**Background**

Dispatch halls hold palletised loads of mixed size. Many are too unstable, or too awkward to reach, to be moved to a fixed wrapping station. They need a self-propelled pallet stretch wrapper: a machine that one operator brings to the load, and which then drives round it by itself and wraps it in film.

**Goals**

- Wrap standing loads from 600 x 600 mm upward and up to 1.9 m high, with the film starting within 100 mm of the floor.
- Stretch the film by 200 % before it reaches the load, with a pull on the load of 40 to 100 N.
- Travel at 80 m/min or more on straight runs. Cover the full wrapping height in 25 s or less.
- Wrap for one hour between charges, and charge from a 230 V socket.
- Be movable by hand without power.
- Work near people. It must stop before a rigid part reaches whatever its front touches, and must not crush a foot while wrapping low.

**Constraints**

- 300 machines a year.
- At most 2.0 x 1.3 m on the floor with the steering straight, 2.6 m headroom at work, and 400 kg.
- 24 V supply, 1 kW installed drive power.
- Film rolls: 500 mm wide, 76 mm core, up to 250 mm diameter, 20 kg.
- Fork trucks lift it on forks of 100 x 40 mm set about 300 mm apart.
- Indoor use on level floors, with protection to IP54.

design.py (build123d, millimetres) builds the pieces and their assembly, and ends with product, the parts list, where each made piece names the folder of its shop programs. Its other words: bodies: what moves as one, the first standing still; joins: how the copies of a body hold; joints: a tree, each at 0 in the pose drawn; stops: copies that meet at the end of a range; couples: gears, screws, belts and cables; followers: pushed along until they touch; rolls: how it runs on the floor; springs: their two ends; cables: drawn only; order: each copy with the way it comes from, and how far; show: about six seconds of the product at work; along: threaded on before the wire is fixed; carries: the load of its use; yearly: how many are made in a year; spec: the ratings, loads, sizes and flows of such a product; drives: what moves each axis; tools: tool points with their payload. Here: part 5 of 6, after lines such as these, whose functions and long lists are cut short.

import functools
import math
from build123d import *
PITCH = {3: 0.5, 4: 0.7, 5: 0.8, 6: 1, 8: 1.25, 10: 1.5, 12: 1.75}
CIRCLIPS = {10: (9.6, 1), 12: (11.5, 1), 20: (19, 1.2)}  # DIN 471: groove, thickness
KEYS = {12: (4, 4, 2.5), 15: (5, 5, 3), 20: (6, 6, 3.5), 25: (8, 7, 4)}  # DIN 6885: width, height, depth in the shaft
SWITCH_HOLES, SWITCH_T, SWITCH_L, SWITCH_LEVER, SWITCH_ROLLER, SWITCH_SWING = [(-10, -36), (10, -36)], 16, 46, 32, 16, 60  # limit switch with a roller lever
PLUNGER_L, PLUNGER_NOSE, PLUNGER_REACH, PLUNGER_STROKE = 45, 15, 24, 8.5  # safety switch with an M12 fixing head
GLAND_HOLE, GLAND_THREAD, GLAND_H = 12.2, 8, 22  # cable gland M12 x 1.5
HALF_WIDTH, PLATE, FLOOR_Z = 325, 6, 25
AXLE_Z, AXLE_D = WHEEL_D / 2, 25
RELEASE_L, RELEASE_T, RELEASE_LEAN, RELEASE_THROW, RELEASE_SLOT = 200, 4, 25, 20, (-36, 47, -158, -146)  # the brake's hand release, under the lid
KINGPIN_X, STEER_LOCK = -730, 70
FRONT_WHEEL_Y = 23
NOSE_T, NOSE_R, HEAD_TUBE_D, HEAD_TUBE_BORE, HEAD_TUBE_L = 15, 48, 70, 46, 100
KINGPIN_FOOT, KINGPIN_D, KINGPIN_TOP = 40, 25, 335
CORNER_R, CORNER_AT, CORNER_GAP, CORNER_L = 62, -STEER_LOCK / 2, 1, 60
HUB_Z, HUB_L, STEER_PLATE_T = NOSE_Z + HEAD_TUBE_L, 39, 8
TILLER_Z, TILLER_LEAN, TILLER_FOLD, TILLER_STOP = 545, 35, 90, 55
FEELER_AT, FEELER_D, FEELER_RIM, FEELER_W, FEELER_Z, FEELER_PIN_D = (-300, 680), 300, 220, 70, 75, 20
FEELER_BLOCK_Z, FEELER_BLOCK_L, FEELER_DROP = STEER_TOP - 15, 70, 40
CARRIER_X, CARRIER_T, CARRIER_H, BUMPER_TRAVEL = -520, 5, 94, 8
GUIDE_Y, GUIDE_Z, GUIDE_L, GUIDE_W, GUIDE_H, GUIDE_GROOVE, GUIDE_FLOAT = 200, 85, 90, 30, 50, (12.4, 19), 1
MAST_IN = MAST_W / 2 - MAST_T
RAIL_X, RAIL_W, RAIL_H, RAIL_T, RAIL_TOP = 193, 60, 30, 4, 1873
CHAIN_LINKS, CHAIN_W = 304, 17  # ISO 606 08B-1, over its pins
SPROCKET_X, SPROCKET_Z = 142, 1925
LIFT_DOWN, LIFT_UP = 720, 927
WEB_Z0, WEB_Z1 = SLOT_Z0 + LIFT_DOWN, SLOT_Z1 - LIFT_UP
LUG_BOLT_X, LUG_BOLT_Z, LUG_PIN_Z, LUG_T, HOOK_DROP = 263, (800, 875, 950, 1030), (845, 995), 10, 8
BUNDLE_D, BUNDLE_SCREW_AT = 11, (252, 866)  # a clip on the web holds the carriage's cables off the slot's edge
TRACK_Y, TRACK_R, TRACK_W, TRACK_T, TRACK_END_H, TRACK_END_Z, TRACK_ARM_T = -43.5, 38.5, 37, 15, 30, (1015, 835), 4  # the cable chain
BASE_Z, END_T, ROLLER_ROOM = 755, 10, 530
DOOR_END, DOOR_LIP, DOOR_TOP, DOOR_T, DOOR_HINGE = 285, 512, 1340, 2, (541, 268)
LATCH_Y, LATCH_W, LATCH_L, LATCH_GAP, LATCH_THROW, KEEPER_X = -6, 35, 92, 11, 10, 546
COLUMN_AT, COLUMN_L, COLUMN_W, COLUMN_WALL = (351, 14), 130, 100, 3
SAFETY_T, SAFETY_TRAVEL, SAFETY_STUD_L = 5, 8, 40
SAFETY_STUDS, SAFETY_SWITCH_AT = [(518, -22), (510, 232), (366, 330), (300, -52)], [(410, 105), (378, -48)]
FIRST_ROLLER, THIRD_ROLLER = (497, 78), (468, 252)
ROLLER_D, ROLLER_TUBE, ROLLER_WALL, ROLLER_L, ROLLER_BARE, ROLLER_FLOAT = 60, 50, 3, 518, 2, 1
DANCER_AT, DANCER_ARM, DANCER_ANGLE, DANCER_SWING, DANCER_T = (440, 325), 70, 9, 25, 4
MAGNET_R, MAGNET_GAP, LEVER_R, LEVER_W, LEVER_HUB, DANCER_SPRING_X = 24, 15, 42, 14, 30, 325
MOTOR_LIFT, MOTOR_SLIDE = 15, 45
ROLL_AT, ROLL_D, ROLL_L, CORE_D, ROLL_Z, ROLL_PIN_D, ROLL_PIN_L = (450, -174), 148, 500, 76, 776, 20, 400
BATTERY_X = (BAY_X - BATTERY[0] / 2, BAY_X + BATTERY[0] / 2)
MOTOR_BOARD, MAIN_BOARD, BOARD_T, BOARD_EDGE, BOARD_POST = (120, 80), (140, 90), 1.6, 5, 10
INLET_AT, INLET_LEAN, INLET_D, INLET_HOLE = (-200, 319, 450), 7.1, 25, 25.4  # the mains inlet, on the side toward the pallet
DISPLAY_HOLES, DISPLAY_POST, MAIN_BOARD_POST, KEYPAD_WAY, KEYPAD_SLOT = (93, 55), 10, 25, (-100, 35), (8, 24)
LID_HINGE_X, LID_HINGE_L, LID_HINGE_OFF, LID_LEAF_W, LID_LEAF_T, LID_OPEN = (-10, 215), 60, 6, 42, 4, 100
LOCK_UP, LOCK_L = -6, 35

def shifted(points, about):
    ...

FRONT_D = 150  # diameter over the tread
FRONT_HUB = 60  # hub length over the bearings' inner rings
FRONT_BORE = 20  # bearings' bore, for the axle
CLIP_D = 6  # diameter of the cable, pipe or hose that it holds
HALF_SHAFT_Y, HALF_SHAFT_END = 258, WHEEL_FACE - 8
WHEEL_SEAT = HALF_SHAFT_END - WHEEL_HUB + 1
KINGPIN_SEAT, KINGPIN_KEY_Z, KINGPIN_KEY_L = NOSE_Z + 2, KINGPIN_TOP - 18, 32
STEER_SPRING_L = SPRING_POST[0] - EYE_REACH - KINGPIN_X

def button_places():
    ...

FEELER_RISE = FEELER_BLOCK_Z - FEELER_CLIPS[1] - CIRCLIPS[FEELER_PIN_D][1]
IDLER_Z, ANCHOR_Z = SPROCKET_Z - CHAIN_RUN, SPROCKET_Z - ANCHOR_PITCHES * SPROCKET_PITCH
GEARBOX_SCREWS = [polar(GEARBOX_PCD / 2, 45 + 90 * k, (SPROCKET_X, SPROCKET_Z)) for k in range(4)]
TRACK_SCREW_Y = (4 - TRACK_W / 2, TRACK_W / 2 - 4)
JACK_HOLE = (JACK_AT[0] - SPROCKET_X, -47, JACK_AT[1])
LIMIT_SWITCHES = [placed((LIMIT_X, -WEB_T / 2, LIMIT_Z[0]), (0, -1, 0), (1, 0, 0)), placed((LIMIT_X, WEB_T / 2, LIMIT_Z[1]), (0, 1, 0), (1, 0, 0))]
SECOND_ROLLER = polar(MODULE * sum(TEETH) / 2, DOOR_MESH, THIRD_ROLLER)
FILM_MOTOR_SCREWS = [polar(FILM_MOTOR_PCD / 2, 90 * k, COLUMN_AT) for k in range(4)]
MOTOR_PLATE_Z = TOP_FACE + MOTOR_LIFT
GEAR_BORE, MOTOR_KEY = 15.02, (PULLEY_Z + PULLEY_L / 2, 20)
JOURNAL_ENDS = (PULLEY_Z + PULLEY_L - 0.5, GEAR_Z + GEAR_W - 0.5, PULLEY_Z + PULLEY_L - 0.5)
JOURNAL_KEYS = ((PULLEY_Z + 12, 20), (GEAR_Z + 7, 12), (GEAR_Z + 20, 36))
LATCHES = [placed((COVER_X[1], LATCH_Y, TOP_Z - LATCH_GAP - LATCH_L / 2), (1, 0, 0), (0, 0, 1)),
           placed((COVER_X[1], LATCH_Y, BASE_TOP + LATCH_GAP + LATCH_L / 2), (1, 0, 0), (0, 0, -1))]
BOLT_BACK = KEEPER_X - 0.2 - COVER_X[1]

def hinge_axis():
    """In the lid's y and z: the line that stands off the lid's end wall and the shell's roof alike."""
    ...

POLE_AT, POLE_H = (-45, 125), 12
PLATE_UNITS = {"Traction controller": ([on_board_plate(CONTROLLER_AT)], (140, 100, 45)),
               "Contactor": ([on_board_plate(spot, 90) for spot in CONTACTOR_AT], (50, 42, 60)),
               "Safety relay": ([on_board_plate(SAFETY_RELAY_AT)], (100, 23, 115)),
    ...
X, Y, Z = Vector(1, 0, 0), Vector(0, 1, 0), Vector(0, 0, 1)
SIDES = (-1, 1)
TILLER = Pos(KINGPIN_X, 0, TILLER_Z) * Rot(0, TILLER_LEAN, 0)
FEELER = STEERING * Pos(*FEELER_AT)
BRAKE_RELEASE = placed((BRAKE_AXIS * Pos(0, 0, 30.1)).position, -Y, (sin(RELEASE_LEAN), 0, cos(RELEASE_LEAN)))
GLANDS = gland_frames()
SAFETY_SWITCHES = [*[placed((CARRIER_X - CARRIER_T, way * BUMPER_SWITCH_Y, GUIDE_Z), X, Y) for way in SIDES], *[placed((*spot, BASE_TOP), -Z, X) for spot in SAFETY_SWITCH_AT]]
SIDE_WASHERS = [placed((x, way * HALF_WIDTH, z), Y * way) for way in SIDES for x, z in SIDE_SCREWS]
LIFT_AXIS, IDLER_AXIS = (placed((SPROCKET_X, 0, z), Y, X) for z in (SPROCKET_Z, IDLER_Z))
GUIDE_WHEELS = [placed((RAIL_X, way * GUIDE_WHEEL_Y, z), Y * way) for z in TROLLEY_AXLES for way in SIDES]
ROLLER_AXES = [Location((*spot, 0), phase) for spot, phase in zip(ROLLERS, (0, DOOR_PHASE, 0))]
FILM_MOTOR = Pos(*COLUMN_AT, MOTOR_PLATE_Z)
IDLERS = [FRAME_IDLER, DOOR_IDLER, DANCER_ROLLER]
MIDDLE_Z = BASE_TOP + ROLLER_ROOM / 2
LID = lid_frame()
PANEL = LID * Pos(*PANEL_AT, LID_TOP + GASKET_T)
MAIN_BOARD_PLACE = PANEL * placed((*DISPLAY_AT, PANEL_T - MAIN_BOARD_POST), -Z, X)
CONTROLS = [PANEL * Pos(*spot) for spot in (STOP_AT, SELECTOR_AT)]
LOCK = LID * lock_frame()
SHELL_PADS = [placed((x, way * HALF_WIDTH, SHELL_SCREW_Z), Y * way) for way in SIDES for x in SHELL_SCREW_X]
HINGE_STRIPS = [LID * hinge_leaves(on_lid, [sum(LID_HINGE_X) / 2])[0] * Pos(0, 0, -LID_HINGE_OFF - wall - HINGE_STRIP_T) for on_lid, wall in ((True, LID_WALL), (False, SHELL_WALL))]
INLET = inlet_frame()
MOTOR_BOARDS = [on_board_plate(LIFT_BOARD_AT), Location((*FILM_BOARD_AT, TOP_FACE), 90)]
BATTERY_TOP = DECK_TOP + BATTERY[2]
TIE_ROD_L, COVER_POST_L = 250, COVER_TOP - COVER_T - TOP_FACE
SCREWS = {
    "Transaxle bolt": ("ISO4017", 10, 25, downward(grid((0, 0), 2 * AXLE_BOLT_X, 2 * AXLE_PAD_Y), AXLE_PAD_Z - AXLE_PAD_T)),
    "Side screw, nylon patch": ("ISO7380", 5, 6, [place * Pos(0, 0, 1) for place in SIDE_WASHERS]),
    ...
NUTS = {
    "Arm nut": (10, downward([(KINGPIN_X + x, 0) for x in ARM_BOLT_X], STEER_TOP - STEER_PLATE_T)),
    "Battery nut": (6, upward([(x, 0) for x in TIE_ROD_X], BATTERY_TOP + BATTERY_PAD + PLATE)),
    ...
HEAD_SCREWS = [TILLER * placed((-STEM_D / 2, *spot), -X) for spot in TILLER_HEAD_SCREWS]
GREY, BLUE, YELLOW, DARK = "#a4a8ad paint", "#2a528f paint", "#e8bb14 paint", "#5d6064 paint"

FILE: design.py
ROLLER_NAMES = ("Slow", "Door", "Fast")
STEEL, SHAFT, ZINC = "mild steel S235", "structural steel S355", "zinc steel"


def made(material, finish, *names, **more):
    return {name: {"folder": name.lower().replace(" ", "_"), "material": material, "finish": finish, **more} for name in names}


def bought(label, material, finish, grams, **more):
    return {"bought": label, "material": material, "finish": finish, "grams": grams, **more}


def thread(male, size, start, end, pitch=None):
    return {"male": male, "d": size, "pitch": pitch or PITCH[size], "from": list(start), "to": list(end)}


def axial(male, size, start, end, pitch=None):
    return thread(male, size, (0, 0, start), (0, 0, end), pitch)


def many(name, *numbers):
    """Copies of a piece by their numbers; one number alone counts from 1, and none takes all of a screw or nut."""
    if not numbers:
        numbers = [len({**SCREWS, **NUTS}[name][-1])]
    return [f"{name}-{k}" for k in (range(1, numbers[0] + 1) if len(numbers) == 1 else numbers)]


def ones(*names):
    return [f"{name}-1" for name in names]


def joined(how, base, *others):
    return [[other, base, how] for other in others]


def axis_of(place, way=1):
    return tuple(round(v, 6) for v in Plane(place).z_dir * way)


def put(names, way=Z, travel=100):
    return {"put": [names] if isinstance(names, str) else names, "from": tuple(way), "travel": travel}


def along(names, places, travel, way=1):
    """One step for each copy, which comes in along its own axis."""
    return [put(name, axis_of(place, way), travel) for name, place in zip(names, places)]


def fasten(name, *numbers):
    places, travel = (SCREWS[name][3], SCREWS[name][2] + 2) if name in SCREWS else (NUTS[name][1], 22)
    numbers = numbers or range(1, len(places) + 1)
    return along([f"{name}-{k}" for k in numbers], [places[k - 1] for k in numbers], travel)


def rings(name, k):
    return [f"{name} bearing inner ring-{k}", f"{name} bearing outer ring-{k}"]


def group(name, *steps):
    return {"group": name, "steps": [{"put": [steps[0]] if isinstance(steps[0], str) else steps[0]}, *steps[1:]]}


def hinge(name, on, at, axis=Z, **more):
    return {"name": name, "type": "hinge", "on": on, "moves": name, "at": tuple(at), "axis": tuple(axis), **more}

def slide(name, on, at, axis, low, high, **more):
    return {**hinge(name, on, at, axis, **more), "type": "slide", "range": [low, high]}


def key_side(place):
    return tuple(Plane(place).x_dir)


def roller_steps(k):
    top = f"{ROLLER_NAMES[k - 1]} journal-1"
    return group(f"roller {k}", f"Roller tube-{k}", put(f"Roller cover-{k}", Z, ROLLER_L), put(f"Lower journal-{k}", -Z, 20), put(top, Z, 20))


def idler_steps(k, rod):
    return group(f"idler {k}", f"Idler roller-{k}", put(rings("Idler", k), -Z, 10), put(rod, Z, ROLLER_ROOM), put(rings("Idler", k + 3), Z, 25),
                 put(f"Idler circlip-{k}", -Z, 15), put(f"Idler circlip-{k + 3}", Z, 15))


def roller_body(k, *others):
    return [f"Roller tube-{k}", f"Roller cover-{k}", f"Lower journal-{k}", *many("Roller bearing inner ring", k, k + 3), f"Gear washer-{k}", f"Gear screw, thread lock-{k}",
            *[f"{ROLLER_NAMES[k - 1]} {piece}-1" for piece in ("journal", "roller key")], *others]


def idler_fixings(k):
    return many("Idler bearing inner ring", k, k + 3) + many("Idler circlip", k, k + 3)


def key(shaft, length):
    return bought(f"parallel key DIN 6885 A {KEYS[shaft][0]} x {KEYS[shaft][1]} x {length}", "steel C45", "steel", round(KEYS[shaft][0] * KEYS[shaft][1] * length * 0.0075, 1))


def circlip(shaft):
    root, thickness = CIRCLIPS[shaft]
    return bought(f"shaft circlip DIN 471 {shaft} x {thickness}", "spring steel", "blackened steel", round(shaft ** 2 / 300, 1), flexible=True)


TRANSAXLE = "differential transaxle gearbox 25:1 with suppressed DC motor 24 V 500 W 3000 rpm and spring brake 4 N m with hand release and its switch, IP54"
LIFT_UNIT = "worm gearbox size 40, 100:1, self-locking, with suppressed DC motor 24 V 200 W 2800 rpm and two-channel Hall encoder, IP54"
FILM_UNIT = "planetary gearbox 6:1 with suppressed DC motor 24 V 250 W 3000 rpm and tacho encoder, IP54"
REAR_WHEEL, FRONT_WHEEL = "drive wheel 250 x 60, solid rubber on aluminium, bore 25 keyed, 300 kg", "polyurethane wheel 150 x 50, bore 20, ball-bearing, cast iron, 600 kg"
FEELER_WHEEL, LIMIT_SWITCH = "foam-filled rubber wheel 300 x 70, bore 20, ball-bearing", "limit switch with roller lever 32 mm, IP67, positive opening, 24 V 3 A"
STOP_BUTTON, MAIN_SWITCH = "emergency stop button 22 mm, 40 mm head, twist release, front IP65, 2 NC", "selector switch 22 mm, off, on and spring-return reset, front IP65, 2 NO, 24 V 10 A"
LID_LOCK, LID_HINGE, DOOR_LATCH = "cam lock 16 x 35", "torque hinge 60 x 84, 5 N m", "flush slam latch 92 x 35, spring bolt"
P_CLIP, BUNDLE_P_CLIP = (f"P-clip {diameter} mm, band 12 wide, rubber-lined steel, M5" for diameter in (CLIP_D, BUNDLE_D))
SAFETY_SWITCH = "plunger safety switch with M12 fixing head, IP67, 2 NC with positive opening, 24 V 3 A"
SWITCH_NAMES, PLUNGER_NAMES = ("upper limit switch", "lower limit switch"), ("left bumper switch", "right bumper switch", "safety plate switch", "roll side switch")
BEARING_NAMES = {"Kingpin": "6205", "Guide": "6001", "Roller": "6902", "Idler": "6900"}
BRIGHT_SCREWS = ("Shell screw, nylon patch", "Side screw, nylon patch", "Bumper screw, nylon patch", "Wheel bolt, thread lock", "Limit screw", "Bridge screw")

pieces = {
    **made(STEEL, GREY, "Floor", "Front plate", "Bulkhead", "Side plate", "Fork pocket", "Cheek", "Axle seat", "Rear plate", "Mast seat", "Deck", "Mast gusset",
           "Battery angle", "Lock keeper", "Mast ledge", "Counterweight"),
    **made(SHAFT, GREY, "Nose", "Head tube", "Spring post"),
    **made(SHAFT, ZINC, "Kingpin", "Kingpin spacer", "Front axle", "Steering crank", "Stop peg", "Trolley web", "Chain rack", "Trolley axle", "Feeler pin", "Tiller pin", "Spring eye", "Dancer eye", "Roll pin",
           "Frame spindle", "Door spindle", "Dancer spindle", "Dancer shaft", "Dancer arm", "Chain clamp tapped", "Cable chain arm"),
    **made(SHAFT, DARK, "Steering hub", "Steering plate", "Feeler block", "Tiller bush"),
    **made(STEEL, DARK, "Steering post", "Tiller cheek", "Tiller bar", "Tiller stem", "Tiller loop", "Tiller neck", "Feeler arm", "Arm sleeve"),
    **made(STEEL, ZINC, "Bumper carrier", "Bumper strip", "Limit bracket", "Idler block", "Chain clamp", "Motor plate", "Battery bar", "Hinge strip"),
    **made(STEEL, BLUE, "Mast left", "Mast right", "Mast rail", "Mast backing", "Mast cap", "Gearbox plate", "Head lug", "Cable conduit", "Head cover", "Slot bridge"),
    **made(STEEL, YELLOW, "Column", "Column cap", "Carriage lug", "Top cover", "Door", "Lower shelf", "Door ledge", "Hinge lug"),
    **made("aluminium 6061-T6", YELLOW, "Base plate", "Top plate", "Upper shelf"),
    **made("aluminium 5052-H32", YELLOW, "Roller guard"),
    **made(SHAFT, "blackened steel", "Lower journal", "Slow journal", "Door journal", "Fast journal"),
    **made("case-hardening steel 16MnCr5", "blackened steel", "Fast gear", "Door gear"),
    **made("spring steel", ZINC, "Steering spring", "Bumper spring", "Dancer spring"),
    **made("aluminium 6061-T6", "aluminium", "Idler roller", "Spool tube", "Roller tube", "Carriage post"),
    **made("aluminium 5052-H32", "aluminium", "Electrical plate", "Panel", "Safety plate"),
    **made("acetal (POM)", "white plastic", "Guide wheel", "Lower cone", "Upper cone", "Bumper guide"),
    **made("rubber NBR", "#2f8f80 rubber", "Roller cover"),
    **made("rubber NR", "black rubber", "Stop sleeve"),
    **made("foam", "black rubber", "Panel gasket"),
    **made("PA12", "#6a6c70 plastic", "Tiller head"),
    **made("PA12", "black plastic", "Magnet lever"),
    **made("PC", "#1b1b1d plastic", "Bumper band"),
    **made("ABS", "#24428f plastic", "Shell"),
    **made("ABS", "#f3e21e plastic", "Lid"),
    **made("FR4", "green", "Main board", "Motor board"),
    **{name: {"bought": f"{standard} M{size}x{length}", **({"finish": ZINC} if name in BRIGHT_SCREWS else {})} for name, (standard, size, length, _) in SCREWS.items()},
    **{name: {"bought": f"ISO10511 M{size}"} for name, (size, _) in NUTS.items()},
    **{f"{name} bearing {side} ring": {"bought": f"BEARING {number}"} for name, number in BEARING_NAMES.items() for side in ("inner", "outer")},
    "Transaxle": bought(TRANSAXLE, "aluminium", "aluminium", 9500),
    "Traction motor": bought(TRANSAXLE, "steel", "black paint", 5800),
    "Parking brake": bought(TRANSAXLE, "steel", ZINC, 1100),
    "Brake release": bought(TRANSAXLE, "steel", "red paint", 130),
    "Half shaft": bought(TRANSAXLE, "steel C45", "steel", 1000, threads=[axial(False, 10, HALF_SHAFT_END, HALF_SHAFT_END - 22)]),
    "Rear wheel centre": bought(REAR_WHEEL, "aluminium", "#c9cbce paint", 2100),
    "Rear tyre": bought(REAR_WHEEL, "rubber", "#2b2b2e rubber", 950),
    "Wheel key": key(AXLE_D, 32), "Kingpin key": key(KINGPIN_D, KINGPIN_KEY_L), "Sprocket key": key(20, 22), "Motor key": key(12, MOTOR_KEY[1]),
    **{f"{name} roller key": key(15, length) for name, (_, length) in zip(ROLLER_NAMES, JOURNAL_KEYS)},
    "Axle circlip": circlip(FRONT_BORE), "Feeler circlip": circlip(FEELER_PIN_D), "Roll circlip": circlip(ROLL_PIN_D), "Tiller circlip": circlip(12),
    "Idler circlip": circlip(10),
    "Wheel washer": bought("shaft end washer 10.5 x 40 x 3", "steel", ZINC, 28),
    "Sprocket washer": bought("shaft end washer 6.4 x 30 x 2", "steel", ZINC, 11),
    "Gear washer": bought("shaft end washer 5.3 x 20 x 1.5", "steel", ZINC, 3.4),
    "Pulley washer": bought("shaft end washer 4.3 x 16 x 1", "steel", ZINC, 1.5),
    "Guide shim": bought("pack of shim rings 12 x 16, 1 to 3 thick in steps of 0.1", "steel", "steel", 1.4),
    "Cable gland": {"bought": "GLAND M12"},
    "Gland nut": bought("hex lock nut M12x1.5, 15 across flats, 2.8 high", "brass", "chrome", 2, threads=[axial(False, 12, 0, 2.8, 1.5)]),
    "Stem gland": bought("snap-in cable gland 12, cable 3.5 to 7 mm, nylon, IP68", "PA6", "black plastic", 4),
    "Cable clip": bought(P_CLIP, "zinc steel", ZINC, 4.4), "Cable clip liner": bought(P_CLIP, "rubber", "black rubber", 0.7, flexible=True),
    "Bundle clip": bought(BUNDLE_P_CLIP, "zinc steel", ZINC, 5.8), "Bundle clip liner": bought(BUNDLE_P_CLIP, "rubber", "black rubber", 1.2, flexible=True),
    "Grommet": bought("cable grommet for an 18 hole in 3 sheet, bore 12", "rubber EPDM", "black rubber", 2),
    "Blanking plug": bought("blind grommet for a 12 hole in 3 sheet", "rubber EPDM", "black rubber", 1),
    "Cable bush": bought("cable bush 10 x 12 x 13, with a flange", "PA6", "black plastic", 1),
    "Cable chain end": bought("end link with strain relief of a cable chain 15 x 37, R 38, 1.1 m long", "PA6", "black plastic", 90,
                              threads=[thread(False, 4, (y, 0, 0), (y, 0, TRACK_T)) for y in TRACK_SCREW_Y]),
    "Battery pad": bought("rubber strip 330 x 30 x 5, self-adhesive", "rubber EPDM", "black rubber", 60),
    "Battery buffer": bought("rubber strip 344 x 25 x 4, self-adhesive", "rubber EPDM", "black rubber", 40),
    "Tie rod sleeve": bought("rubber hose 6 x 16, 225 long", "rubber EPDM", "black rubber", 40),
    "Axle washer": {"bought": "ISO7089 M20"}, "Side washer": {"bought": "ISO7089 M5"}, "Guide washer": {"bought": "ISO7089 M6"}, "Hinge washer": {"bought": "ISO7089 M6"},
    "Drag washer": bought("friction washer 70 x 96 x 1, self-adhesive", "phenolic laminate", "brown plastic", 5),
    "Shell pad": bought("rubber washer 6.2 x 16 x 4, self-adhesive", "rubber EPDM", "black rubber", 1),
    "Front wheel centre": bought(FRONT_WHEEL, "cast iron", "grey paint", 1779),
    "Front tread": bought(FRONT_WHEEL, "polyurethane", "#a8561e plastic", 264),
    "Front wheel bearings": bought(FRONT_WHEEL, "bearing steel", "steel", 246),
    "Feeler wheel centre": bought(FEELER_WHEEL, "PP", "grey plastic", 600),
    "Feeler tread": bought(FEELER_WHEEL, "rubber", "black rubber", 1300),
    "Feeler bearings": bought(FEELER_WHEEL, "bearing steel", "steel", 200),
    "Travel button": bought("push button 16 mm, snap-in, IP54, 24 V 1 A", "PA6", "white plastic", 7),
    "Tiller head screw": {"bought": "TAPPING 4.2x13"},
    "Bumper guide screw, thread lock": bought("shoulder screw ISO 7379 12 x 90 M10", "steel", "blackened steel", 104, threads=[axial(True, 10, -GUIDE_L, -GUIDE_L - 16)]),
    "Bumper stop": bought("spacer sleeve 12.3 x 16 x 12", "steel", ZINC, 8),
    "Hinge pin": {"bought": "ISO2338 10x16"}, "Hook pin": {"bought": "ISO2338 10x22"}, "Column dowel": {"bought": "ISO2338 6x20"},
    "Limit switch": bought(LIMIT_SWITCH, "zinc", "grey paint", 85),
    "Switch lever": bought(LIMIT_SWITCH, "stainless steel 304", "stainless steel", 18),
    "Safety switch": bought(SAFETY_SWITCH, "zinc", "red paint", 80, threads=[axial(True, 12, 0, PLUNGER_NOSE, 1)]),
    "Safety plunger": bought(SAFETY_SWITCH, "stainless steel 304", "stainless steel", 7),
    "Switch nut": bought("fixing nut M12 x 1", "brass", "chrome", 4, threads=[axial(False, 12, 0, 4, 1)]),
    "Corner sensor": bought("analogue inductive distance sensor M12, range 0 to 6 mm, output 0 to 5 V, IP67, 24 V 10 mA", "brass", "chrome", 30, threads=[axial(True, 12, 0, CORNER_L, 1)]),
    "Door switch": bought("coded magnetic safety switch, 2 contacts, IP67, 24 V 0.5 A", "PBT", "red plastic", 14),
    "Door magnet": bought("coded magnet for a safety switch", "PBT", "red plastic", 16),
    "Mains inlet": bought("mains inlet M25 with earth, fuse and sealing cap, IP65, 230 V 10 A", "PA6", "black plastic", 35, threads=[axial(True, INLET_D, 0, -14, 1.5)]),
    "Mains inlet nut": bought("fixing ring M25 x 1.5", "PA6", "grey plastic", 3, threads=[axial(False, INLET_D, 0, 6, 1.5)]),
    "Flasher": bought("flashing LED lamp 22 mm, red, IP54 front and back, 24 V 0.5 W", "PC", "red plastic", 20, threads=[axial(True, 22, 0, -13, 1.5)]),
    "Flasher nut": bought("fixing ring M22 x 1.5", "PA6", "grey plastic", 4, threads=[axial(False, 22, 0, 6, 1.5)]),
    "Main switch nut": bought("fixing ring M22 x 1.5", "PA6", "grey plastic", 4, threads=[axial(False, 22, 0, 6, 1.5)]),
    "Eye bolt": bought("eye bolt DIN 580 M10, 230 kg", "steel", ZINC, 110, threads=[axial(True, 10, 0, -17)]),
    "Lift gearmotor": bought(LIFT_UNIT, "aluminium", "aluminium", 5200, threads=[
        thread(False, 6, (x - SPROCKET_X, SPROCKET_Z - z, MAST_IN - PLATE), (x - SPROCKET_X, SPROCKET_Z - z, MAST_IN - PLATE - 12)) for x, z in GEARBOX_SCREWS]
        + [thread(False, 8, JACK_HOLE, Vector(JACK_HOLE) + Y * 28)]),
    "Lift shaft": bought(LIFT_UNIT, "steel C45", "steel", 240, threads=[axial(False, 6, -24, -10)]),
    "Lift sprocket": bought("sprocket 08B-1, 15 teeth, bore 20, keyway 6", "steel C45", "steel", 341),
    "Idler sprocket": bought("idler sprocket 08B-1, 15 teeth, on a sealed ball bearing, bore 12", "steel C45", "steel", 160),
    "Idler sprocket bearing": bought("idler sprocket 08B-1, 15 teeth, on a sealed ball bearing, bore 12", "bearing steel", "steel", 40),
    "Idler spacer": bought("spacer sleeve 12.3 x 20 x 8.5", "steel", ZINC, 13),
    "Chain": bought(f"roller chain 08B-1, simplex, {CHAIN_LINKS} pitches", "steel", "grey steel", 2700),
    "Gear spacer": bought("spacer sleeve 15.1 x 19 x 9", "steel", "steel", 7), "Pulley spacer": bought("spacer sleeve 15.1 x 19 x 29", "steel", "steel", 24),
    "Spring spacer": bought("spacer sleeve 8.4 x 16 x 15", "steel", ZINC, 17), "Dancer spacer": bought("spacer sleeve 4.3 x 8 x 15", "steel", ZINC, 4),
    "Motor post": bought("hexagon standoff M8 x 15, male and female", "steel", ZINC, 20, threads=[axial(True, 8, 0, -20), axial(False, 8, MOTOR_LIFT, 2)]),
    "Cover post": bought("hexagon standoff M5 x 80, male and female", "steel", ZINC, 52, threads=[axial(True, 5, 0, -8), axial(False, 5, COVER_POST_L, COVER_POST_L - 12)]),
    "Board post": bought("hexagon standoff M3 x 10, male and female", "brass", "brass", 2, threads=[axial(True, 3, 0, -6), axial(False, 3, BOARD_POST, BOARD_POST - 7)]),
    "Slow pulley": bought("timing pulley HTD 5M, 72 teeth, 15 wide, bore 15 keyed", "aluminium", "aluminium", 540),
    "Fast pulley": bought("timing pulley HTD 5M, 24 teeth, 15 wide, bore 15 keyed", "aluminium", "aluminium", 55),
    "Motor pulley": bought("timing pulley HTD 5M, 24 teeth, 15 wide, bore 12 keyed", "aluminium", "aluminium", 60),
    "Belt": bought("timing belt HTD 5M, 15 wide, endless, 780 long", "rubber CR", "black rubber", 48),
    "Film gearmotor": bought(FILM_UNIT, "steel", "black paint", 4300, threads=[thread(False, 6, (*spot, 0), (*spot, -12)) for spot in shifted(FILM_MOTOR_SCREWS, COLUMN_AT)]),
    "Film motor shaft": bought(FILM_UNIT, "steel C45", "steel", 70, threads=[axial(False, 4, JOURNAL_ENDS[0] - MOTOR_PLATE_Z, JOURNAL_ENDS[0] - MOTOR_PLATE_Z - 10)]),
    "Dancer bush": bought("flanged plain bush 12 x 14 x 9", "PA6", "grey plastic", 1),
    "Hinge bush": bought("flanged plain bush 10 x 12 x 10", "PA6", "grey plastic", 1),
    "Lever pin": bought("spring pin ISO 8752 4 x 30", "spring steel", "blackened steel", 1.8),
    "Magnet": {"bought": "MAGNET 10x3"},
    "Lever screw": {"bought": "TAPPING 4.2x13"},
    "Dancer stop": {"bought": "ISO2338 6x20"},
    "Dancer sensor": bought("analogue Hall sensor 5 V 10 mA, IP67", "PBT", "black plastic", 12),
    "Photocell": bought("diffuse photocell 24 V, range 1.5 m, IP67", "PBT", "black plastic", 25),
    "Latch body": bought(DOOR_LATCH, "PA6", "#1a1412 plastic", 55),
    "Latch bolt": bought(DOOR_LATCH, "zinc", "#1a1412 paint", 45),
    "Latch stud": {"bought": "STUD M4x12"}, "Panel stud": {"bought": "STUD M4x12"}, "Safety plate stud": {"bought": f"STUD M6x{SAFETY_STUD_L}"},
    "Film roll": bought("stretch film roll 500 wide on a 76 core, part used", "LDPE", "#eceff3 plastic", 6000, prop=True),
    "Battery": bought("AGM battery 12 V 100 Ah", "ABS", "dark grey plastic", 31000),
    "Tie rod, nylon patch": {"bought": f"ROD M6x{TIE_ROD_L}"},
    "Charger": bought("battery charger 85 to 265 V in, 24 V 12 A out, with start interlock and IEC inlet", "aluminium", "aluminium", 1600),
    "Traction controller": bought("permanent-magnet motor controller 24 V 70 A, with brake output", "aluminium", "black plastic", 600),
    "Contactor": bought("contactor 24 V 80 A, with mirror contact and auxiliary contact", "PBT", "black plastic", 210),
    "Safety relay": bought("two-channel safety relay 24 V 2 W, with monitored manual reset, 2 NO 6 A, PL e", "PA6", "yellow plastic", 190),
    "Reverse relay": bought("relay 24 V 0.5 W with force-guided contacts, 3 NO and 1 NC 6 A, in its socket", "PA6", "grey plastic", 70),
    "Main fuse": bought("strip fuse 80 A in its holder", "PBT", "black plastic", 60),
    "Battery plug": bought("two-pole battery disconnect plug and socket 120 A", "PC", "red plastic", 90),
    "Terminal block": bought("plug-in terminal block, 48 ways, 32 A, with blade fuses 20 A, 20 A, 20 A and 3 A", "PA6", "grey plastic", 180),
    "Lid leaf": bought(LID_HINGE, "zinc", "black paint", 65), "Shell leaf": bought(LID_HINGE, "zinc", "black paint", 70),
    "Lock body": bought(LID_LOCK, "zinc", "chrome", 26, threads=[axial(True, 16, 0, -LOCK_L, 1)]),
    "Lock nut": bought(LID_LOCK, "steel", ZINC, 3, threads=[axial(False, 16, 0, 3, 1)]),
    "Lock barrel": bought(LID_LOCK, "zinc", "chrome", 22), "Lock cam": bought(LID_LOCK, "steel", ZINC, 18),
    "Keypad": bought("membrane keypad 312 x 200, self-adhesive, with ribbon tail", "PET", "#62a9dc plastic", 60),
    "Emergency stop": bought(STOP_BUTTON, "PA6", "black plastic", 14, threads=[axial(True, 22, -13, -0.5, 1.5)]),
    "Emergency stop nut": bought(STOP_BUTTON, "PA6", "grey plastic", 4, threads=[axial(False, 22, -8, -2, 1.5)]),
    "Emergency stop contacts": bought(STOP_BUTTON, "PA6", "grey plastic", 28),
    "Emergency stop head": bought(STOP_BUTTON, "PA6", "red plastic", 14),
    "Main switch": bought(MAIN_SWITCH, "PA6", "black plastic", 36, threads=[axial(True, 22, 0, -13, 1.5)]),
    "Main switch knob": bought(MAIN_SWITCH, "PA6", "black plastic", 6),
    "Display standoff": {"bought": f"STANDOFF M3x{DISPLAY_POST}"}, "Board standoff": {"bought": f"STANDOFF M3x{MAIN_BOARD_POST}"},
    "Display": bought("LCD module 20 x 4 with I2C backpack, 5 V 0.2 W", "FR4", "#40519c plastic", 75),
}

bodies = {
    "chassis": ["Floor-1"],
    **{f"{side} wheel": [f"{name}-{k}" for name in ("Half shaft", "Wheel key", "Rear wheel centre", "Rear tyre", "Wheel washer", "Wheel bolt, thread lock")]
       for k, side in ((1, "left"), (2, "right"))},
    "brake release": ["Brake release-1"],
    "steering": [*ones("Kingpin", "Kingpin spacer", "Front axle", "Steering crank", "Stop peg", "Stop sleeve", "Spring spacer", "Spring eye", "Spring screw", "Axle screw, thread lock", "Kingpin key", "Steering hub", "Steering plate", "Steering post",
                       "Kingpin screw, thread lock", "Tiller pin", "Feeler arm", "Feeler block", "Feeler clamp screw", "Cable clip", "Cable clip liner", "Clip screw, nylon patch"),
                 *[copy for name in ("Kingpin bearing inner ring", "Axle washer", "Front wheel bearings", "Axle circlip", "Tiller cheek", "Tiller bar", "Tiller circlip",
                                     "Arm sleeve", "Arm bolt", "Arm nut") for copy in many(name, 2)]],
    "left front wheel": ["Front wheel centre-1", "Front tread-1"],
    "right front wheel": ["Front wheel centre-2", "Front tread-2"],
    "tiller": [*ones("Tiller stem", "Tiller bush", "Tiller neck", "Tiller head", "Stem gland"), *many("Tiller loop", 2), *many("Travel button", 2), *many("Tiller head screw", 2)],
    "feeler height": ["Feeler pin-1", "Feeler bearings-1", *many("Feeler circlip", 3)],
    "feeler wheel": ["Feeler wheel centre-1", "Feeler tread-1"],
    "bumper": ["Bumper band-1", "Bumper carrier-1", *many("Bumper strip", 2), *many("Guide washer", 4), *many("Bumper screw, nylon patch"), *many("Guide screw, thread lock"),
               *[copy for name in ("Bumper guide", "Safety switch", "Switch nut") for copy in many(name, 2)]],
    "lift sprocket": ones("Lift shaft", "Sprocket key", "Lift sprocket", "Sprocket washer", "Sprocket screw, thread lock"),
    "idler sprocket": ["Idler sprocket-1"],
    "lift": [*ones("Trolley web", "Chain rack", "Chain clamp", "Cable chain arm", "Base plate", "Column", "Carriage lug", "Carriage post", "Top plate", "Top cover",
                   "Film gearmotor", "Belt", "Motor plate", "Frame spindle", "Dancer eye", "Dancer spacer", "Dancer eye screw", "Dancer spring", "Dancer sensor", "Photocell",
                   "Door switch", "Roll pin", "Roll pin screw, thread lock", "Drag washer", "Roll circlip", "Roller guard", "Bundle clip", "Bundle clip liner"), "Clip screw, nylon patch-2",
             *[copy for name in ("Chain clamp screw", "Carriage bolt", "Post screw", "Column screw", "Motor plate screw", "Cover screw", "Film motor screw", "Photocell screw",
                                 "Hinge lug screw", "Upper lug screw", "Guard screw, nylon patch", "Switch screw") for copy in many(name)],
             *[copy for name in ("Trolley axle", "Chain clamp tapped", "Hook pin", "Limit switch", "Column cap", "Spindle screw", "Dancer bush", "Dancer stop", "Hinge lug",
                                 "Hinge pin", "Hinge washer") for copy in many(name, 2)],
             *[copy for name in ("Guide bearing inner ring", "Guide shim", "Cover post", "Motor post", "Column dowel", "Sensor screw") for copy in many(name, 4)],
             *many("Safety switch", 3, 4), *many("Switch nut", 3, 4), "Cable bush-2", "Cable chain end-2", *many("Cable chain screw", 3, 4), *many("Grommet", 5, 6, 7),
             *many("Roller bearing outer ring", 1, 3, 4, 6), *idler_fixings(1), "Motor board-2", *many("Board post", 5, 6, 7, 8), *many("Board screw", 5, 6, 7, 8)],
    "safety plate": ["Safety plate-1", *many("Safety plate stud", 4), *many("Safety plate nut")],
    **{f"guide wheel {k}": [f"Guide wheel-{k}", f"Guide bearing outer ring-{k}"] for k in range(1, 5)},
    "film motor": ones("Film motor shaft", "Motor key", "Motor pulley", "Pulley washer", "Pulley screw, thread lock"),
    "slow roller": roller_body(1, "Pulley spacer-1", "Slow pulley-1"),
    "fast roller": roller_body(3, "Gear spacer-2", "Fast gear-1", "Fast pulley-1"),
    "door": [*ones("Door", "Lower shelf", "Upper shelf", "Door ledge", "Door spindle", "Door magnet"), *many("Shelf screw"), *many("Spindle screw", 3, 4), *many("Sensor screw", 5, 6), *many("Hinge bush", 2),
             *many("Latch body", 2), *many("Latch stud", 4), *many("Latch nut"), *many("Roller bearing outer ring", 2, 5), *idler_fixings(2)],
    "door roller": roller_body(2, "Gear spacer-1", "Door gear-1"),
    "upper latch": ["Latch bolt-1"], "lower latch": ["Latch bolt-2"],
    "dancer": [*ones("Dancer shaft", "Dancer spindle", "Magnet lever", "Lever pin", "Magnet", "Lever screw"), "Dancer eye-2", *many("Dancer arm", 2), *many("Dancer screw, thread lock"), *idler_fixings(3)],
    **{name: [f"Idler roller-{k}", *many("Idler bearing outer ring", k, k + 3)] for k, name in enumerate(("frame idler", "door idler", "dancer roller"), 1)},
    "film roll": ones("Lower cone", "Spool tube", "Upper cone", "Film roll"),
    "lid": [*ones("Lid", "Lock body", "Lock nut", "Panel gasket", "Panel", "Keypad", "Emergency stop", "Main switch", "Display", "Main board", "Hinge strip"), *many("Lid leaf", 2),
            *ones("Emergency stop nut", "Emergency stop contacts", "Main switch nut"), *many("Board screw", *range(9, 17)),
            *[copy for name in ("Lid hinge screw", "Lid hinge nut", "Panel stud", "Panel nut", "Display standoff", "Board standoff") for copy in many(name, 4)]],
    "lid lock": ["Lock barrel-1", "Lock cam-1"],
    **{name: [f"Switch lever-{k}"] for k, name in enumerate(SWITCH_NAMES, 1)},
    **{name: [f"Safety plunger-{k}"] for k, name in enumerate(PLUNGER_NAMES, 1)},
    "stop button": ["Emergency stop head-1"],
    "main switch": ["Main switch knob-1"],
}

joins = [
    # MIG fillet welds
    *joined("weld", "Floor-1", "Front plate-1", "Bulkhead-1", "Spring post-1", *many("Side plate", 2)),
    *[[pocket, side, "weld"] for pocket in many("Fork pocket", 2) for side in many("Side plate", 2)],
    *joined("weld", "Nose-1", "Front plate-1", "Fork pocket-1", "Head tube-1"), *joined("weld", "Counterweight-1", "Nose-1", "Fork pocket-1"),
    *[join for k in (1, 2) for join in joined("weld", f"Cheek-{k}", "Bulkhead-1", f"Axle seat-{k}", f"Rear plate-{k}")],
    *joined("weld", "Mast seat-1", "Mast ledge-1", *many("Rear plate", 2), *many("Mast gusset", 2)),
    *joined("weld", "Deck-1", "Mast seat-1", *[copy for name in ("Side plate", "Cheek", "Mast gusset", "Battery angle") for copy in many(name, 2)]),
    *joined("weld", "Steering crank-1", "Kingpin-1", "Stop peg-1"),
    *joined("weld", "Steering plate-1", "Steering hub-1", "Steering post-1"), *joined("weld", "Steering post-1", *many("Tiller cheek", 2)),
    *[[bar, cheek, "weld"] for bar in many("Tiller bar", 2) for cheek in many("Tiller cheek", 2)],
    *joined("weld", "Tiller stem-1", "Tiller bush-1", "Tiller neck-1", *many("Tiller loop", 2)),
    *joined("weld", "Feeler arm-1", "Feeler block-1", *many("Arm sleeve", 2)),
    *joined("weld", "Mast right-1", "Mast rail-2", "Gearbox plate-1", "Mast backing-2", "Mast cap-1", "Mast left-1", *many("Head lug", 3, 4)),
    *joined("weld", "Mast left-1", "Mast rail-1", "Mast backing-1", "Mast cap-1", *many("Head lug", 2), *many("Cable conduit", 2)),
    *joined("weld", "Trolley web-1", "Chain rack-1", "Cable chain arm-1", *many("Trolley axle", 2), *many("Chain clamp tapped", 2)),
    *joined("weld", "Column-1", "Carriage lug-1", *many("Column cap", 2)),
    *joined("weld", "Door-1", "Lower shelf-1", "Door ledge-1"), *joined("weld", "Dancer shaft-1", *many("Dancer arm", 2)),
    # bonded
    *[[f"Roller cover-{k}", f"Roller tube-{k}", "overmould"] for k in (1, 2, 3)], ["Magnet-1", "Magnet lever-1", "glue"], ["Keypad-1", "Panel-1", "glue"],
    ["Drag washer-1", "Base plate-1", "glue"], ["Battery pad-1", "Battery bar-1", "glue"], *[[f"Battery buffer-{k}", f"Battery angle-{k}", "glue"] for k in (1, 2)],
    *[[f"Shell pad-{k + 1}", f"Side plate-{k // 4 + 1}", "glue"] for k in range(8)],
    # pressed
    *joined("press", "Head tube-1", *many("Kingpin bearing outer ring", 2)), ["Kingpin bearing inner ring-1", "Kingpin-1", "press"],
    ["Stop sleeve-1", "Stop peg-1", "press"], *[[f"Roller bearing inner ring-{k}", f"Lower journal-{k}", "press"] for k in (1, 2, 3)],
    *[join for k in range(1, 5) for join in ([f"Guide bearing outer ring-{k}", f"Guide wheel-{k}", "press"], [f"Guide bearing inner ring-{k}", f"Trolley axle-{(k + 1) // 2}", "press"])],
    *[[f"Roller bearing outer ring-{k}", f"{seat}-1", "press"] for k, seat in enumerate(("Base plate", "Lower shelf", "Base plate", "Top plate", "Upper shelf", "Top plate"), 1)],
    *[[f"Idler bearing outer ring-{k + 1}", f"Idler roller-{k % 3 + 1}", "press"] for k in range(6)],
    *[join for k, name in enumerate(ROLLER_NAMES, 1) for join in joined("press", f"Roller tube-{k}", f"Lower journal-{k}", f"{name} journal-1")],
    *[[f"Column dowel-{k + 1}", f"Column cap-{k // 2 + 1}", "press"] for k in range(4)], *joined("press", "Safety plate-1", *many("Safety plate stud", 4)),
    *joined("press", "Trolley web-1", "Cable bush-2", *many("Hook pin", 2)), *joined("press", "Front plate-1", *many("Cable bush", 1, 3)),
    ["Dancer bush-1", "Base plate-1", "press"], *joined("press", "Top plate-1", "Dancer bush-2", *many("Dancer stop", 2)),
    *joined("press", "Lever pin-1", "Dancer shaft-1", "Magnet lever-1"),
    *[[f"Hinge pin-{k}", f"Hinge lug-{k}", "press"] for k in (1, 2)], ["Hinge bush-1", "Lower shelf-1", "press"], ["Hinge bush-2", "Upper shelf-1", "press"],
    *joined("press", "Spool tube-1", "Lower cone-1", "Upper cone-1"),
    *joined("press", "Door-1", *many("Latch stud", 4)), *joined("press", "Panel-1", *many("Panel stud", 4), *many("Display standoff", 4), *many("Board standoff", 4)),

    *joined("snap", "Tiller head-1", *many("Travel button", 2)), ["Stem gland-1", "Tiller stem-1", "snap"], ["Film roll-1", "Lower cone-1", "rests"],
]

LID_PIN = (LID * Pos(0, *hinge_axis())).position
joints = [
    hinge("left wheel", "chassis", (0, -WHEEL_SEAT, AXLE_Z), -Y), hinge("right wheel", "chassis", (0, WHEEL_SEAT, AXLE_Z), -Y),
    hinge("brake release", "chassis", BRAKE_RELEASE.position, Y, range=[0, RELEASE_THROW], holds_by=["Brake release-1", "Parking brake-1"]),
    # its spring turns the steering until the feeler meets the pallet
    hinge("steering", "chassis", (KINGPIN_X, 0, HUB_Z), -Z, range=[-STEER_LOCK, STEER_LOCK], holds_by="load"),
    *[hinge(f"{side} front wheel", "steering", (KINGPIN_X, way * (FRONT_WHEEL_Y + FRONT_HUB / 2), FRONT_D / 2), -Y) for side, way in zip(("left", "right"), SIDES)],
    # at either end the tiller lies on a bar by its own weight
    hinge("tiller", "steering", (KINGPIN_X, 0, TILLER_Z), -Y, range=[0, TILLER_FOLD], holds_by="hand"),
    slide("feeler height", "steering", FEELER.position + Z * FEELER_BLOCK_Z, Z, -FEELER_DROP, FEELER_RISE, holds_by=["Feeler clamp screw-1", "Feeler pin-1"]),
    hinge("feeler wheel", "feeler height", FEELER.position + Z * (FEELER_Z + FEELER_W / 2)),
    slide("bumper", "chassis", (CARRIER_X, 0, GUIDE_Z), X, 0, BUMPER_TRAVEL),
    slide("lift", "chassis", (RAIL_X, 0, ANCHOR_Z), Z, -LIFT_DOWN, LIFT_UP),
    hinge("lift sprocket", "chassis", LIFT_AXIS.position, -Y), hinge("idler sprocket", "chassis", IDLER_AXIS.position, -Y),
    *[hinge(f"guide wheel {k}", "lift", (place * Pos(0, 0, 6)).position, Y) for k, place in enumerate(GUIDE_WHEELS, 1)],
    hinge("film motor", "lift", FILM_MOTOR.position), hinge("slow roller", "lift", (*FIRST_ROLLER, MIDDLE_Z)), hinge("fast roller", "lift", (*THIRD_ROLLER, MIDDLE_Z)),
    # the safety plate hangs on its nuts by its own weight, and only what lies under it lifts it
    slide("safety plate", "lift", (*SAFETY_SWITCH_AT[0], BASE_Z), Z, 0, SAFETY_TRAVEL, holds_by="load"),
    # shut, the two latches hold the door; each has its spring inside
    hinge("door", "lift", (*DOOR_HINGE, MIDDLE_Z), range=[0, 90], after={"upper latch": LATCH_THROW, "lower latch": LATCH_THROW}, holds_by="hand"),
    hinge("door roller", "door", (*SECOND_ROLLER, MIDDLE_Z)),
    *[slide(f"{side} latch", "door", (place * Pos(25, 0, BOLT_BACK - 5)).position, Z * way, 0, LATCH_THROW, holds_by=[f"Latch bolt-{k}", f"Latch body-{k}"])
      for k, (side, way, place) in enumerate(zip(("upper", "lower"), SIDES, LATCHES), 1)],
    hinge("dancer", "lift", (*DANCER_AT, MIDDLE_Z), range=[0, DANCER_SWING]),
    *[hinge(name, on, (*spot, MIDDLE_Z)) for name, on, spot in zip(("frame idler", "door idler", "dancer roller"), ("lift", "door", "dancer"), IDLERS)],
    hinge("film roll", "lift", (*ROLL_AT, ROLL_Z)),
    # the lid's own lock is turned first; the tiller is folded out of its way
    hinge("lid", "chassis", LID_PIN, -X, range=[0, LID_OPEN], after={"lid lock": 90, "tiller": TILLER_FOLD}, holds_by=["Lid leaf-1", "Shell leaf-1"]),
    hinge("lid lock", "lid", LOCK.position, axis_of(LOCK, -1), range=[0, 90], holds_by=["Lock barrel-1", "Lock body-1"]),
    *[hinge(name, "lift", (place * Pos(0, 0, SWITCH_T / 2)).position, axis_of(place, -1), range=[0, SWITCH_SWING]) for name, place in zip(SWITCH_NAMES, LIMIT_SWITCHES)],
    *[slide(name, on, place.position, axis_of(place, -1), 0, PLUNGER_STROKE) for name, on, place in zip(PLUNGER_NAMES, ("bumper", "bumper", "lift", "lift"), SAFETY_SWITCHES)],
    slide("stop button", "lid", CONTROLS[0].position, axis_of(PANEL, -1), 0, 5, holds_by=["Emergency stop head-1", "Emergency stop-1"]),
    hinge("main switch", "lid", CONTROLS[1].position, axis_of(PANEL), range=[0, 90], holds_by=["Main switch knob-1", "Main switch-1"]),
]

PANEL_UP = Vector(axis_of(PANEL))
# Each weldment is welded and coated whole before anything is fitted to it; its steps stand among those of its group here
order = [
    # chassis weldment
    {"put": ["Floor-1"]}, put("Front plate-1", Z, 20), put("Cable bush-3", X, 15), put("Spring post-1", Z, 20),
    put("Bulkhead-1", X, 20), put("Side plate-1", -Y, 20), put("Side plate-2", Y, 20),
    put(many("Fork pocket", 2)), group("nose", "Nose-1", put("Head tube-1", Z, 30)), put("@nose", -X), put("Counterweight-1", Z, 30),
    *[step for k, way in zip((1, 2), SIDES) for step in (put(f"Cheek-{k}", X, 20), put(f"Axle seat-{k}", Y * -way, 20), put(f"Rear plate-{k}", X, 40))],
    put("Mast seat-1", -X, 20), put("Mast ledge-1", X, 20), put("Deck-1", Z, 260), put(many("Mast gusset", 2), -X, 20), put(many("Battery angle", 2), Z, 20),
    *along(many("Side washer", 4), SIDE_WASHERS, 5), *fasten("Side screw, nylon patch"),
    # traction
    put([*ones("Transaxle", "Traction motor", "Parking brake", "Brake release"), *many("Half shaft", 2)], -Z, 340), *fasten("Transaxle bolt"),
    *[{"put": [f"Wheel key-{k}"], "path": [(0, 0, 10), (0, 100 * way, 0)]} for k, way in zip((1, 2), SIDES)],
    *[step for k, way in zip((1, 2), SIDES) for step in (put([f"Rear wheel centre-{k}", f"Rear tyre-{k}"], Y * way, 70), put(f"Wheel washer-{k}", Y * way, 10))],
    *fasten("Wheel bolt, thread lock"),
    # bumper
    put("Cable bush-1", -X, 15),
    group("bumper", "Bumper carrier-1", put(many("Bumper guide", 2), -X, 30), put(many("Guide washer", 4), -X, 5), *fasten("Guide screw, thread lock"),
          *[step for k in (1, 2) for step in (put([f"Safety switch-{k}", f"Safety plunger-{k}"], -X, 30), put(f"Switch nut-{k}", X, 25))],
          put("Bumper band-1", -X, 50), put("Bumper strip-1", -Y, 5), put("Bumper strip-2", Y, 5),
          *fasten("Bumper screw, nylon patch"), put(many("Bumper spring", 2), X, 20)),
    put(many("Bumper stop", 2), -X, 15), put("@bumper", -X), {"put": many("Bumper guide screw, thread lock", 2), "path": [(-GUIDE_L - 32, 0, 0), (0, 0, 100), (-300, 0, 0)]},
    # steering
    put("Corner sensor-1", Z, 50), put("Switch nut-5", Z, 20), put("Switch nut-6", -Z, 35),
    put(rings("Kingpin", 1), -Z, 20), put("Kingpin spacer-1", Z, HEAD_TUBE_L), put(rings("Kingpin", 2), Z, 20),
    put("Steering spring-1", -X, STEER_SPRING_L + 50), put("Spring eye-2", X, 15), *fasten("Spring screw", 2),
    group("kingpin", "Kingpin-1", put("Steering crank-1", Z, 200), put("Stop peg-1", Z, 20), put("Stop sleeve-1", Z, 30), put("Front axle-1", Y, 120),
          *fasten("Axle screw, thread lock"), put("Spring spacer-1", Z, 10),
          *[put(names, Y * way, 75) for k, way in zip((1, 2), SIDES)
            for names in (f"Axle washer-{k}", [f"Front wheel bearings-{k}", f"Front wheel centre-{k}", f"Front tread-{k}"], f"Axle circlip-{k}")]),
    put("@kingpin", -Z, 200), put("Spring eye-1", -X, 20), *fasten("Spring screw", 1), put("Kingpin key-1", X, 10),
    group("steering head", "Steering plate-1", put("Steering hub-1", -Z, 20), put("Steering post-1", Z, 20), put("Tiller cheek-1", -Y, 20), put("Tiller cheek-2", Y, 20),
          put(many("Tiller bar", 2), Y, 80)),
    put("@steering head", Z, 50), *fasten("Kingpin screw, thread lock"), put(ones("Cable clip", "Cable clip liner"), X, 10), *fasten("Clip screw, nylon patch", 1),

    # mast and lift
    group("mast", "Mast right-1", put(["Mast rail-2", "Gearbox plate-1", "Mast backing-2", *many("Head lug", 3, 4)], -Y, 120),
          group("mast half", "Mast left-1", put(["Mast rail-1", "Mast backing-1", *many("Cable conduit", 2), *many("Head lug", 2)], Y, 120)), put("@mast half", -Y, 120), put("Mast cap-1", Z, 20),
          put(many("Grommet", 4), -X, 8), put("Cable chain end-1", -Z, TRACK_END_Z[0]), *fasten("Cable chain screw", 1, 2), put("Limit bracket-1", -X, 220), *fasten("Limit screw", 1, 3, 4),
          group("lift drive", ones("Lift gearmotor", "Lift shaft"), put("Sprocket key-1", X, 10), put("Lift sprocket-1", -Y, 40), put("Sprocket washer-1", -Y, 10),
                *fasten("Sprocket screw, thread lock")),
          {"put": ["@lift drive"], "path": [(0, -30, 0), (-180, 0, 0)]}, *fasten("Gearbox screw"), *fasten("Tension screw"), put("Eye bolt-1", Z, 20),
          group("trolley", "Trolley web-1", put(many("Trolley axle", 2), Y, 100), put("Chain rack-1", -X, 20),
                put(["Chain clamp tapped-1", "Cable chain arm-1"], -Y, 20), put("Chain clamp tapped-2", Y, 20), put([*many("Hook pin", 2), "Cable bush-2"], -Y, 25),
                *[step for k, place in enumerate(GUIDE_WHEELS, 1) for step in (
                    put(f"Guide shim-{k}", axis_of(place), 12),
                    group(f"wheel {k}", f"Guide wheel-{k}", put(rings("Guide", k), axis_of(place, -1), 12)), put(f"@wheel {k}", axis_of(place), 12))],
                put(["Limit switch-1", "Switch lever-1"], -Y, 20), put(["Limit switch-2", "Switch lever-2"], Y, 20), *fasten("Switch screw"),
                put("Cable chain end-2", -X, 20), *fasten("Cable chain screw", 3, 4)),
          put("@trolley", -Z, WEB_Z1),
          group("idler", "Idler block-1", put("Idler spacer-1", -Y, 10), put(ones("Idler sprocket", "Idler sprocket bearing"), -Y, 20), *fasten("Idler bolt, thread lock")),
          put("@idler", -Z, 120), *fasten("Idler block screw"),
          # the chain is closed by its connecting link; its clamp goes in through the mast's head
          {"put": ["Chain-1"], "in_place": "threaded"},
          {"put": ["Chain clamp-1"], "path": [(-27, 0, 0), (0, 0, 680), (0, -40, 0), (-160, 0, 0)]}, put(many("Chain clamp screw"), -X, 120), put(many("Blanking plug", 2), -X, 8),
          put("Limit bracket-2", -Z, 220), *fasten("Limit screw", 2), put("Slot bridge-1", -Z, 40), *fasten("Bridge screw"),
          group("head cover", "Head cover-1", put("Flasher-1", -X, 40), put("Flasher nut-1", X, 40)), put("@head cover", -X, 70), *fasten("Head cover screw")),
    put("@mast", X), *fasten("Mast bolt"),
    # carriage
    group("carriage", "Base plate-1",
          group("column", "Column-1", put("Column cap-1", -Z, 20), put("Column cap-2", Z, 20), put("Carriage lug-1", -X, 20), put(many("Column dowel", 2), -Z, 15),
                put(many("Column dowel", 3, 4), Z, 15), put("Grommet-5", -X, 8), put("Grommet-6", Y, 8), put("Grommet-7", -Y, 8)),
          put("@column", Z, 20), *fasten("Column screw"),
          *[step for k in (3, 4) for step in (put([f"Safety switch-{k}", f"Safety plunger-{k}"], Z, 30), put(f"Switch nut-{k}", -Z, 20))],
          put(rings("Roller", 1), Z, 10), put(rings("Roller", 3), Z, 10), put(["Dancer bush-1", "Carriage post-1", "Roll pin-1"], Z, 12), *fasten("Post screw", 1),
          *fasten("Roll pin screw, thread lock"),
          roller_steps(1), put("@roller 1", Z, 12), roller_steps(3), put("@roller 3", Z, 12),
          idler_steps(1, "Frame spindle-1"), put("@idler 1", Z, 12), *fasten("Spindle screw", 1),
          group("dancer", "Dancer shaft-1", put("Dancer arm-1", -Z, 20), put("Dancer arm-2", Z, 40), idler_steps(3, "Dancer spindle-1"), put("@idler 3", X, 30),
                *fasten("Dancer screw, thread lock")),
          put("@dancer", Z, 15),
          group("door", "Door-1", put(["Lower shelf-1", "Door ledge-1"], -X, 20), put(many("Latch stud", 4), X, 15),
                *[put([f"Latch body-{k}", f"Latch bolt-{k}"], -X, 20) for k in (1, 2)], *fasten("Latch nut"), put(rings("Roller", 2), Z, 10), put("Hinge bush-1", -Z, 12),
                roller_steps(2), put("@roller 2", Z, 12), idler_steps(2, "Door spindle-1"), put("@idler 2", Z, 12),
                group("upper shelf", "Upper shelf-1", put(rings("Roller", 5), -Z, 10), put(["Hinge bush-2", "Door magnet-1"], Z, 12), *fasten("Sensor screw", 5, 6)),
                put("@upper shelf", Z, 50), *fasten("Shelf screw"), *fasten("Spindle screw", 3, 4)),
          put("@door", Z, 600),
          group("top plate", "Top plate-1", put(rings("Roller", 4), -Z, 10), put(rings("Roller", 6), -Z, 10), put("Dancer bush-2", -Z, 12), put(many("Dancer stop", 2), Z, 12)),
          put("@top plate"), put(many("Motor post", 4), Z, 22), *fasten("Post screw", 2), *fasten("Spindle screw", 2), put(many("Hinge washer", 2), Z, 5),
          *[step for k, way in zip((1, 2), SIDES) for step in (group(f"hinge {k}", f"Hinge lug-{k}", put(f"Hinge pin-{k}", Z * -way, 10)), put(f"@hinge {k}", Z * way, 40))],
          *[step for name, out in (("Hinge lug screw", 20), ("Upper lug screw", -24))
            for step in (*fasten(name, 2), {"put": [f"{name}-1"], "path": [(0, 0, out), (0, 20, 0), (100, 0, 0)]})],
          group("safety plate", "Safety plate-1", put(many("Safety plate stud", 4), -Z, 40)), put("@safety plate", -Z, 40), *fasten("Safety plate nut", 3, 4),
          {"put": ["Safety plate nut-1"], "path": [(0, 0, 22), (-25, 0, 0), (0, -80, 0), (100, 0, 0)]}, {"put": ["Safety plate nut-2"], "path": [(0, 0, 22), (0, 65, 0), (100, 0, 0)]},
          put("Roller guard-1", (-0.9, 0.43, 0), 150), *fasten("Guard screw, nylon patch"),
          put([*many("Gear spacer", 2), "Pulley spacer-1"], Z, 80), *[put(f"{name} roller key-1", key_side(axis), 8) for name, axis in zip(ROLLER_NAMES, ROLLER_AXES)],
          put("Door gear-1", Z, 70), put("Fast gear-1", Z, 70), put(ones("Door switch", "Dancer sensor"), Z, 12), *fasten("Sensor screw", 1, 2, 3, 4),
          group("film drive", "Motor plate-1", put(ones("Film gearmotor", "Film motor shaft"), -Z, 50), *fasten("Film motor screw")),
          put("@film drive", Z, 260), *fasten("Motor plate screw"),
          put("Motor key-1", X, 8), put(ones("Slow pulley", "Fast pulley", "Motor pulley"), Z, 30),
          # the endless belt goes on with the pulleys, and the motor is then pushed back in its slots
          {"put": ["Belt-1"], "in_place": "wound"},
          put([*many("Gear washer", 3), "Pulley washer-1"], Z, 10), *fasten("Gear screw, thread lock"), *fasten("Pulley screw, thread lock"),
          group("magnet lever", "Magnet lever-1", put("Magnet-1", X, 5), put("Dancer eye-2", Z, 5), put("Lever screw-1", Z, 15)),
          put("@magnet lever", Z, 20), put("Lever pin-1", -X, LEVER_HUB + 2),
          put("Dancer spring-1", -X, 15), put(ones("Dancer spacer", "Photocell"), Z, 12), put("Dancer eye-1", -X, 15), *fasten("Dancer eye screw"),
          *fasten("Photocell screw"),
          put(many("Board post", 5, 6, 7, 8), Z, 10), put("Motor board-2", Z, 20), *fasten("Board screw", 5, 6, 7, 8),
          put(many("Cover post", 4), Z, 12), put("Top cover-1"), *fasten("Cover screw"),
          put("Drag washer-1", Z, ROLL_PIN_L + 5), group("spool", "Spool tube-1", put("Lower cone-1", -Z, 30), put("Upper cone-1", Z, 30)), put("@spool", Z, ROLL_PIN_L + 5),
          put("Roll circlip-1", Z, 10)),
    {"put": ["@carriage"], "path": [(0, 0, HOOK_DROP), (60, 0, 0)]}, *fasten("Carriage bolt"),
    put(ones("Bundle clip", "Bundle clip liner"), -Y, 10), *fasten("Clip screw, nylon patch", 2),
    # electrics
    group("electrical plate", "Electrical plate-1", put([*ones("Traction controller", "Safety relay", "Reverse relay", "Main fuse", "Battery plug", "Terminal block"), *many("Contactor", 2), *many("Board post", 4)], X, 12),
          *fasten("Unit screw, nylon patch"), put("Motor board-1", X, 20), *fasten("Board screw", 1, 2, 3, 4)),
    put("@electrical plate", Z, 240), *fasten("Plate screw"), put(["Charger-1", "Lock keeper-1", *many("Tie rod, nylon patch", 2)], Z, 20), *fasten("Deck screw"),
    put(many("Battery buffer", 2), Z, 30), put(many("Tie rod sleeve", 2), Z, 260),
    put("Battery-1", Z, 260), put("Battery-2", Z, 260), group("battery bar", "Battery bar-1", put("Battery pad-1", -Z, 10)), put("@battery bar", Z, 30), *fasten("Battery nut"),
    # shell, lid and panel
    *along(many("Shell pad", 8), SHELL_PADS, 10),
    group("hood", "Shell-1", put("Mains inlet-1", axis_of(INLET), 40), put("Mains inlet nut-1", axis_of(INLET, -1), 35),
          *along(many("Cable gland", 2), GLANDS, 12), *along(many("Gland nut", 2), GLANDS, 10, -1),
          group("lid", "Lid-1", put("Panel gasket-1", PANEL_UP, 10),
                group("panel", "Panel-1", put([*many("Panel stud", 4), *many("Display standoff", 4), *many("Board standoff", 4)], PANEL_UP, 30), put("Keypad-1", PANEL_UP, 10),
                      put(ones("Emergency stop", "Emergency stop head"), PANEL_UP, 55), put(ones("Main switch", "Main switch knob"), PANEL_UP, 55),
                      put(ones("Emergency stop nut", "Main switch nut"), -PANEL_UP, 55), put("Emergency stop contacts-1", -PANEL_UP, 20),
                      put("Display-1", -PANEL_UP, 30), *fasten("Board screw", 9, 10, 11, 12),
                      put("Main board-1", -PANEL_UP, 30), *fasten("Board screw", 13, 14, 15, 16)),
                put("@panel", PANEL_UP, 60), *fasten("Panel nut"), put(ones("Lock body", "Lock barrel"), axis_of(LOCK), 45), put("Lock nut-1", axis_of(LOCK, -1), 40),
                put("Lock cam-1", axis_of(LOCK, -1), 6)),
          put("@lid", PANEL_UP, 200), *[put([f"Lid leaf-{k}", f"Shell leaf-{k}"], Y + Z, 30) for k in (1, 2)], *fasten("Lid hinge screw"),
          *along(many("Hinge strip", 2), HINGE_STRIPS, 15, -1), *fasten("Lid hinge nut")),
    {"put": ["@hood"], "path": [(0, 0, 550), (-500, 0, 0)]}, *fasten("Shell screw, nylon patch"),
    # tiller, feeler and film
    group("tiller", "Tiller stem-1", put("Tiller bush-1", Y, 60), put("Tiller loop-1", -Y, 20), put("Tiller loop-2", Y, 20), put("Tiller neck-1", key_side(TILLER), 20),
          group("tiller head", "Tiller head-1", *along(many("Travel button", 2), [TILLER * p for p in button_places()], 20)), put("@tiller head", axis_of(TILLER), 30),
          *along(many("Tiller head screw", 2), HEAD_SCREWS, 15), put("Stem gland-1", Y, 12)),
    put("@tiller", axis_of(TILLER), 110), put("Tiller pin-1", Y, 90), put("Tiller circlip-1", -Y, 8), put("Tiller circlip-2", Y, 8),
    group("feeler arm", "Feeler arm-1", put("Feeler block-1", Y, 20), put(many("Arm sleeve", 2), Z, 45)), put("@feeler arm", Z, 20), *fasten("Arm bolt"), *fasten("Arm nut"),
    group("feeler", "Feeler pin-1", put("Feeler circlip-2", -Z, 80), put(ones("Feeler bearings", "Feeler wheel centre", "Feeler tread"), -Z, 80), put("Feeler circlip-1", -Z, 8)),
    put("@feeler", -Z, 130), put("Feeler circlip-3", Z, 8), *fasten("Feeler clamp screw"), put("Film roll-1", Z, ROLL_PIN_L),
]

RED, BLACK, SHEATH = "red rubber", "black rubber", "grey rubber"


def cable(diameter, finish, *runs):
    """A cable through runs of points, each run (body, point, ...)."""
    stations = [(body, Vector(point)) for body, *points in runs for point in points]
    ways = [(stations[min(k + 1, len(stations) - 1)][1] - stations[max(k - 1, 0)][1]).normalized() for k in range(len(stations))]
    return {"d": diameter, "finish": finish,
            "through": [[body, [round(v, 1) for v in point], [round(v, 3) for v in way]] for (body, point), way in zip(stations, ways)]}


def within(place, *points):
    return [(place * Pos(*point)).position for point in points]


def pole(battery, side):
    """The top of a battery's pole, and a point of its cable above it."""
    return within(Pos(BATTERY_X[battery] + POLE_AT[0] * (1 - 2 * battery), side * POLE_AT[1], BATTERY_TOP + POLE_H), (0, 0, 0), (0, 0, 14))


def lead(name, x, y, copy=0, out=16):
    """A terminal on the face of a unit of the electrical plate, and a point of its cable in front of it."""
    places, size = PLATE_UNITS[name]
    return within(places[copy], (x, y, size[2]), (x, y, size[2] + out))


def board_lead(k, x, y):
    return within(MOTOR_BOARDS[k], (x, y, BOARD_POST + BOARD_T), (x, y, BOARD_POST + 24))


def panel_lead(x, y):
    return within(MAIN_BOARD_PLACE, (x, y, BOARD_T), (x, y, 24))


def through_gland(place, beyond):
    """Outward through a cable gland, and so far on in line with it."""
    return within(place, *[(0, 0, z) for z in (-GLAND_THREAD - 2, -GLAND_THREAD, GLAND_H, GLAND_H + beyond)])
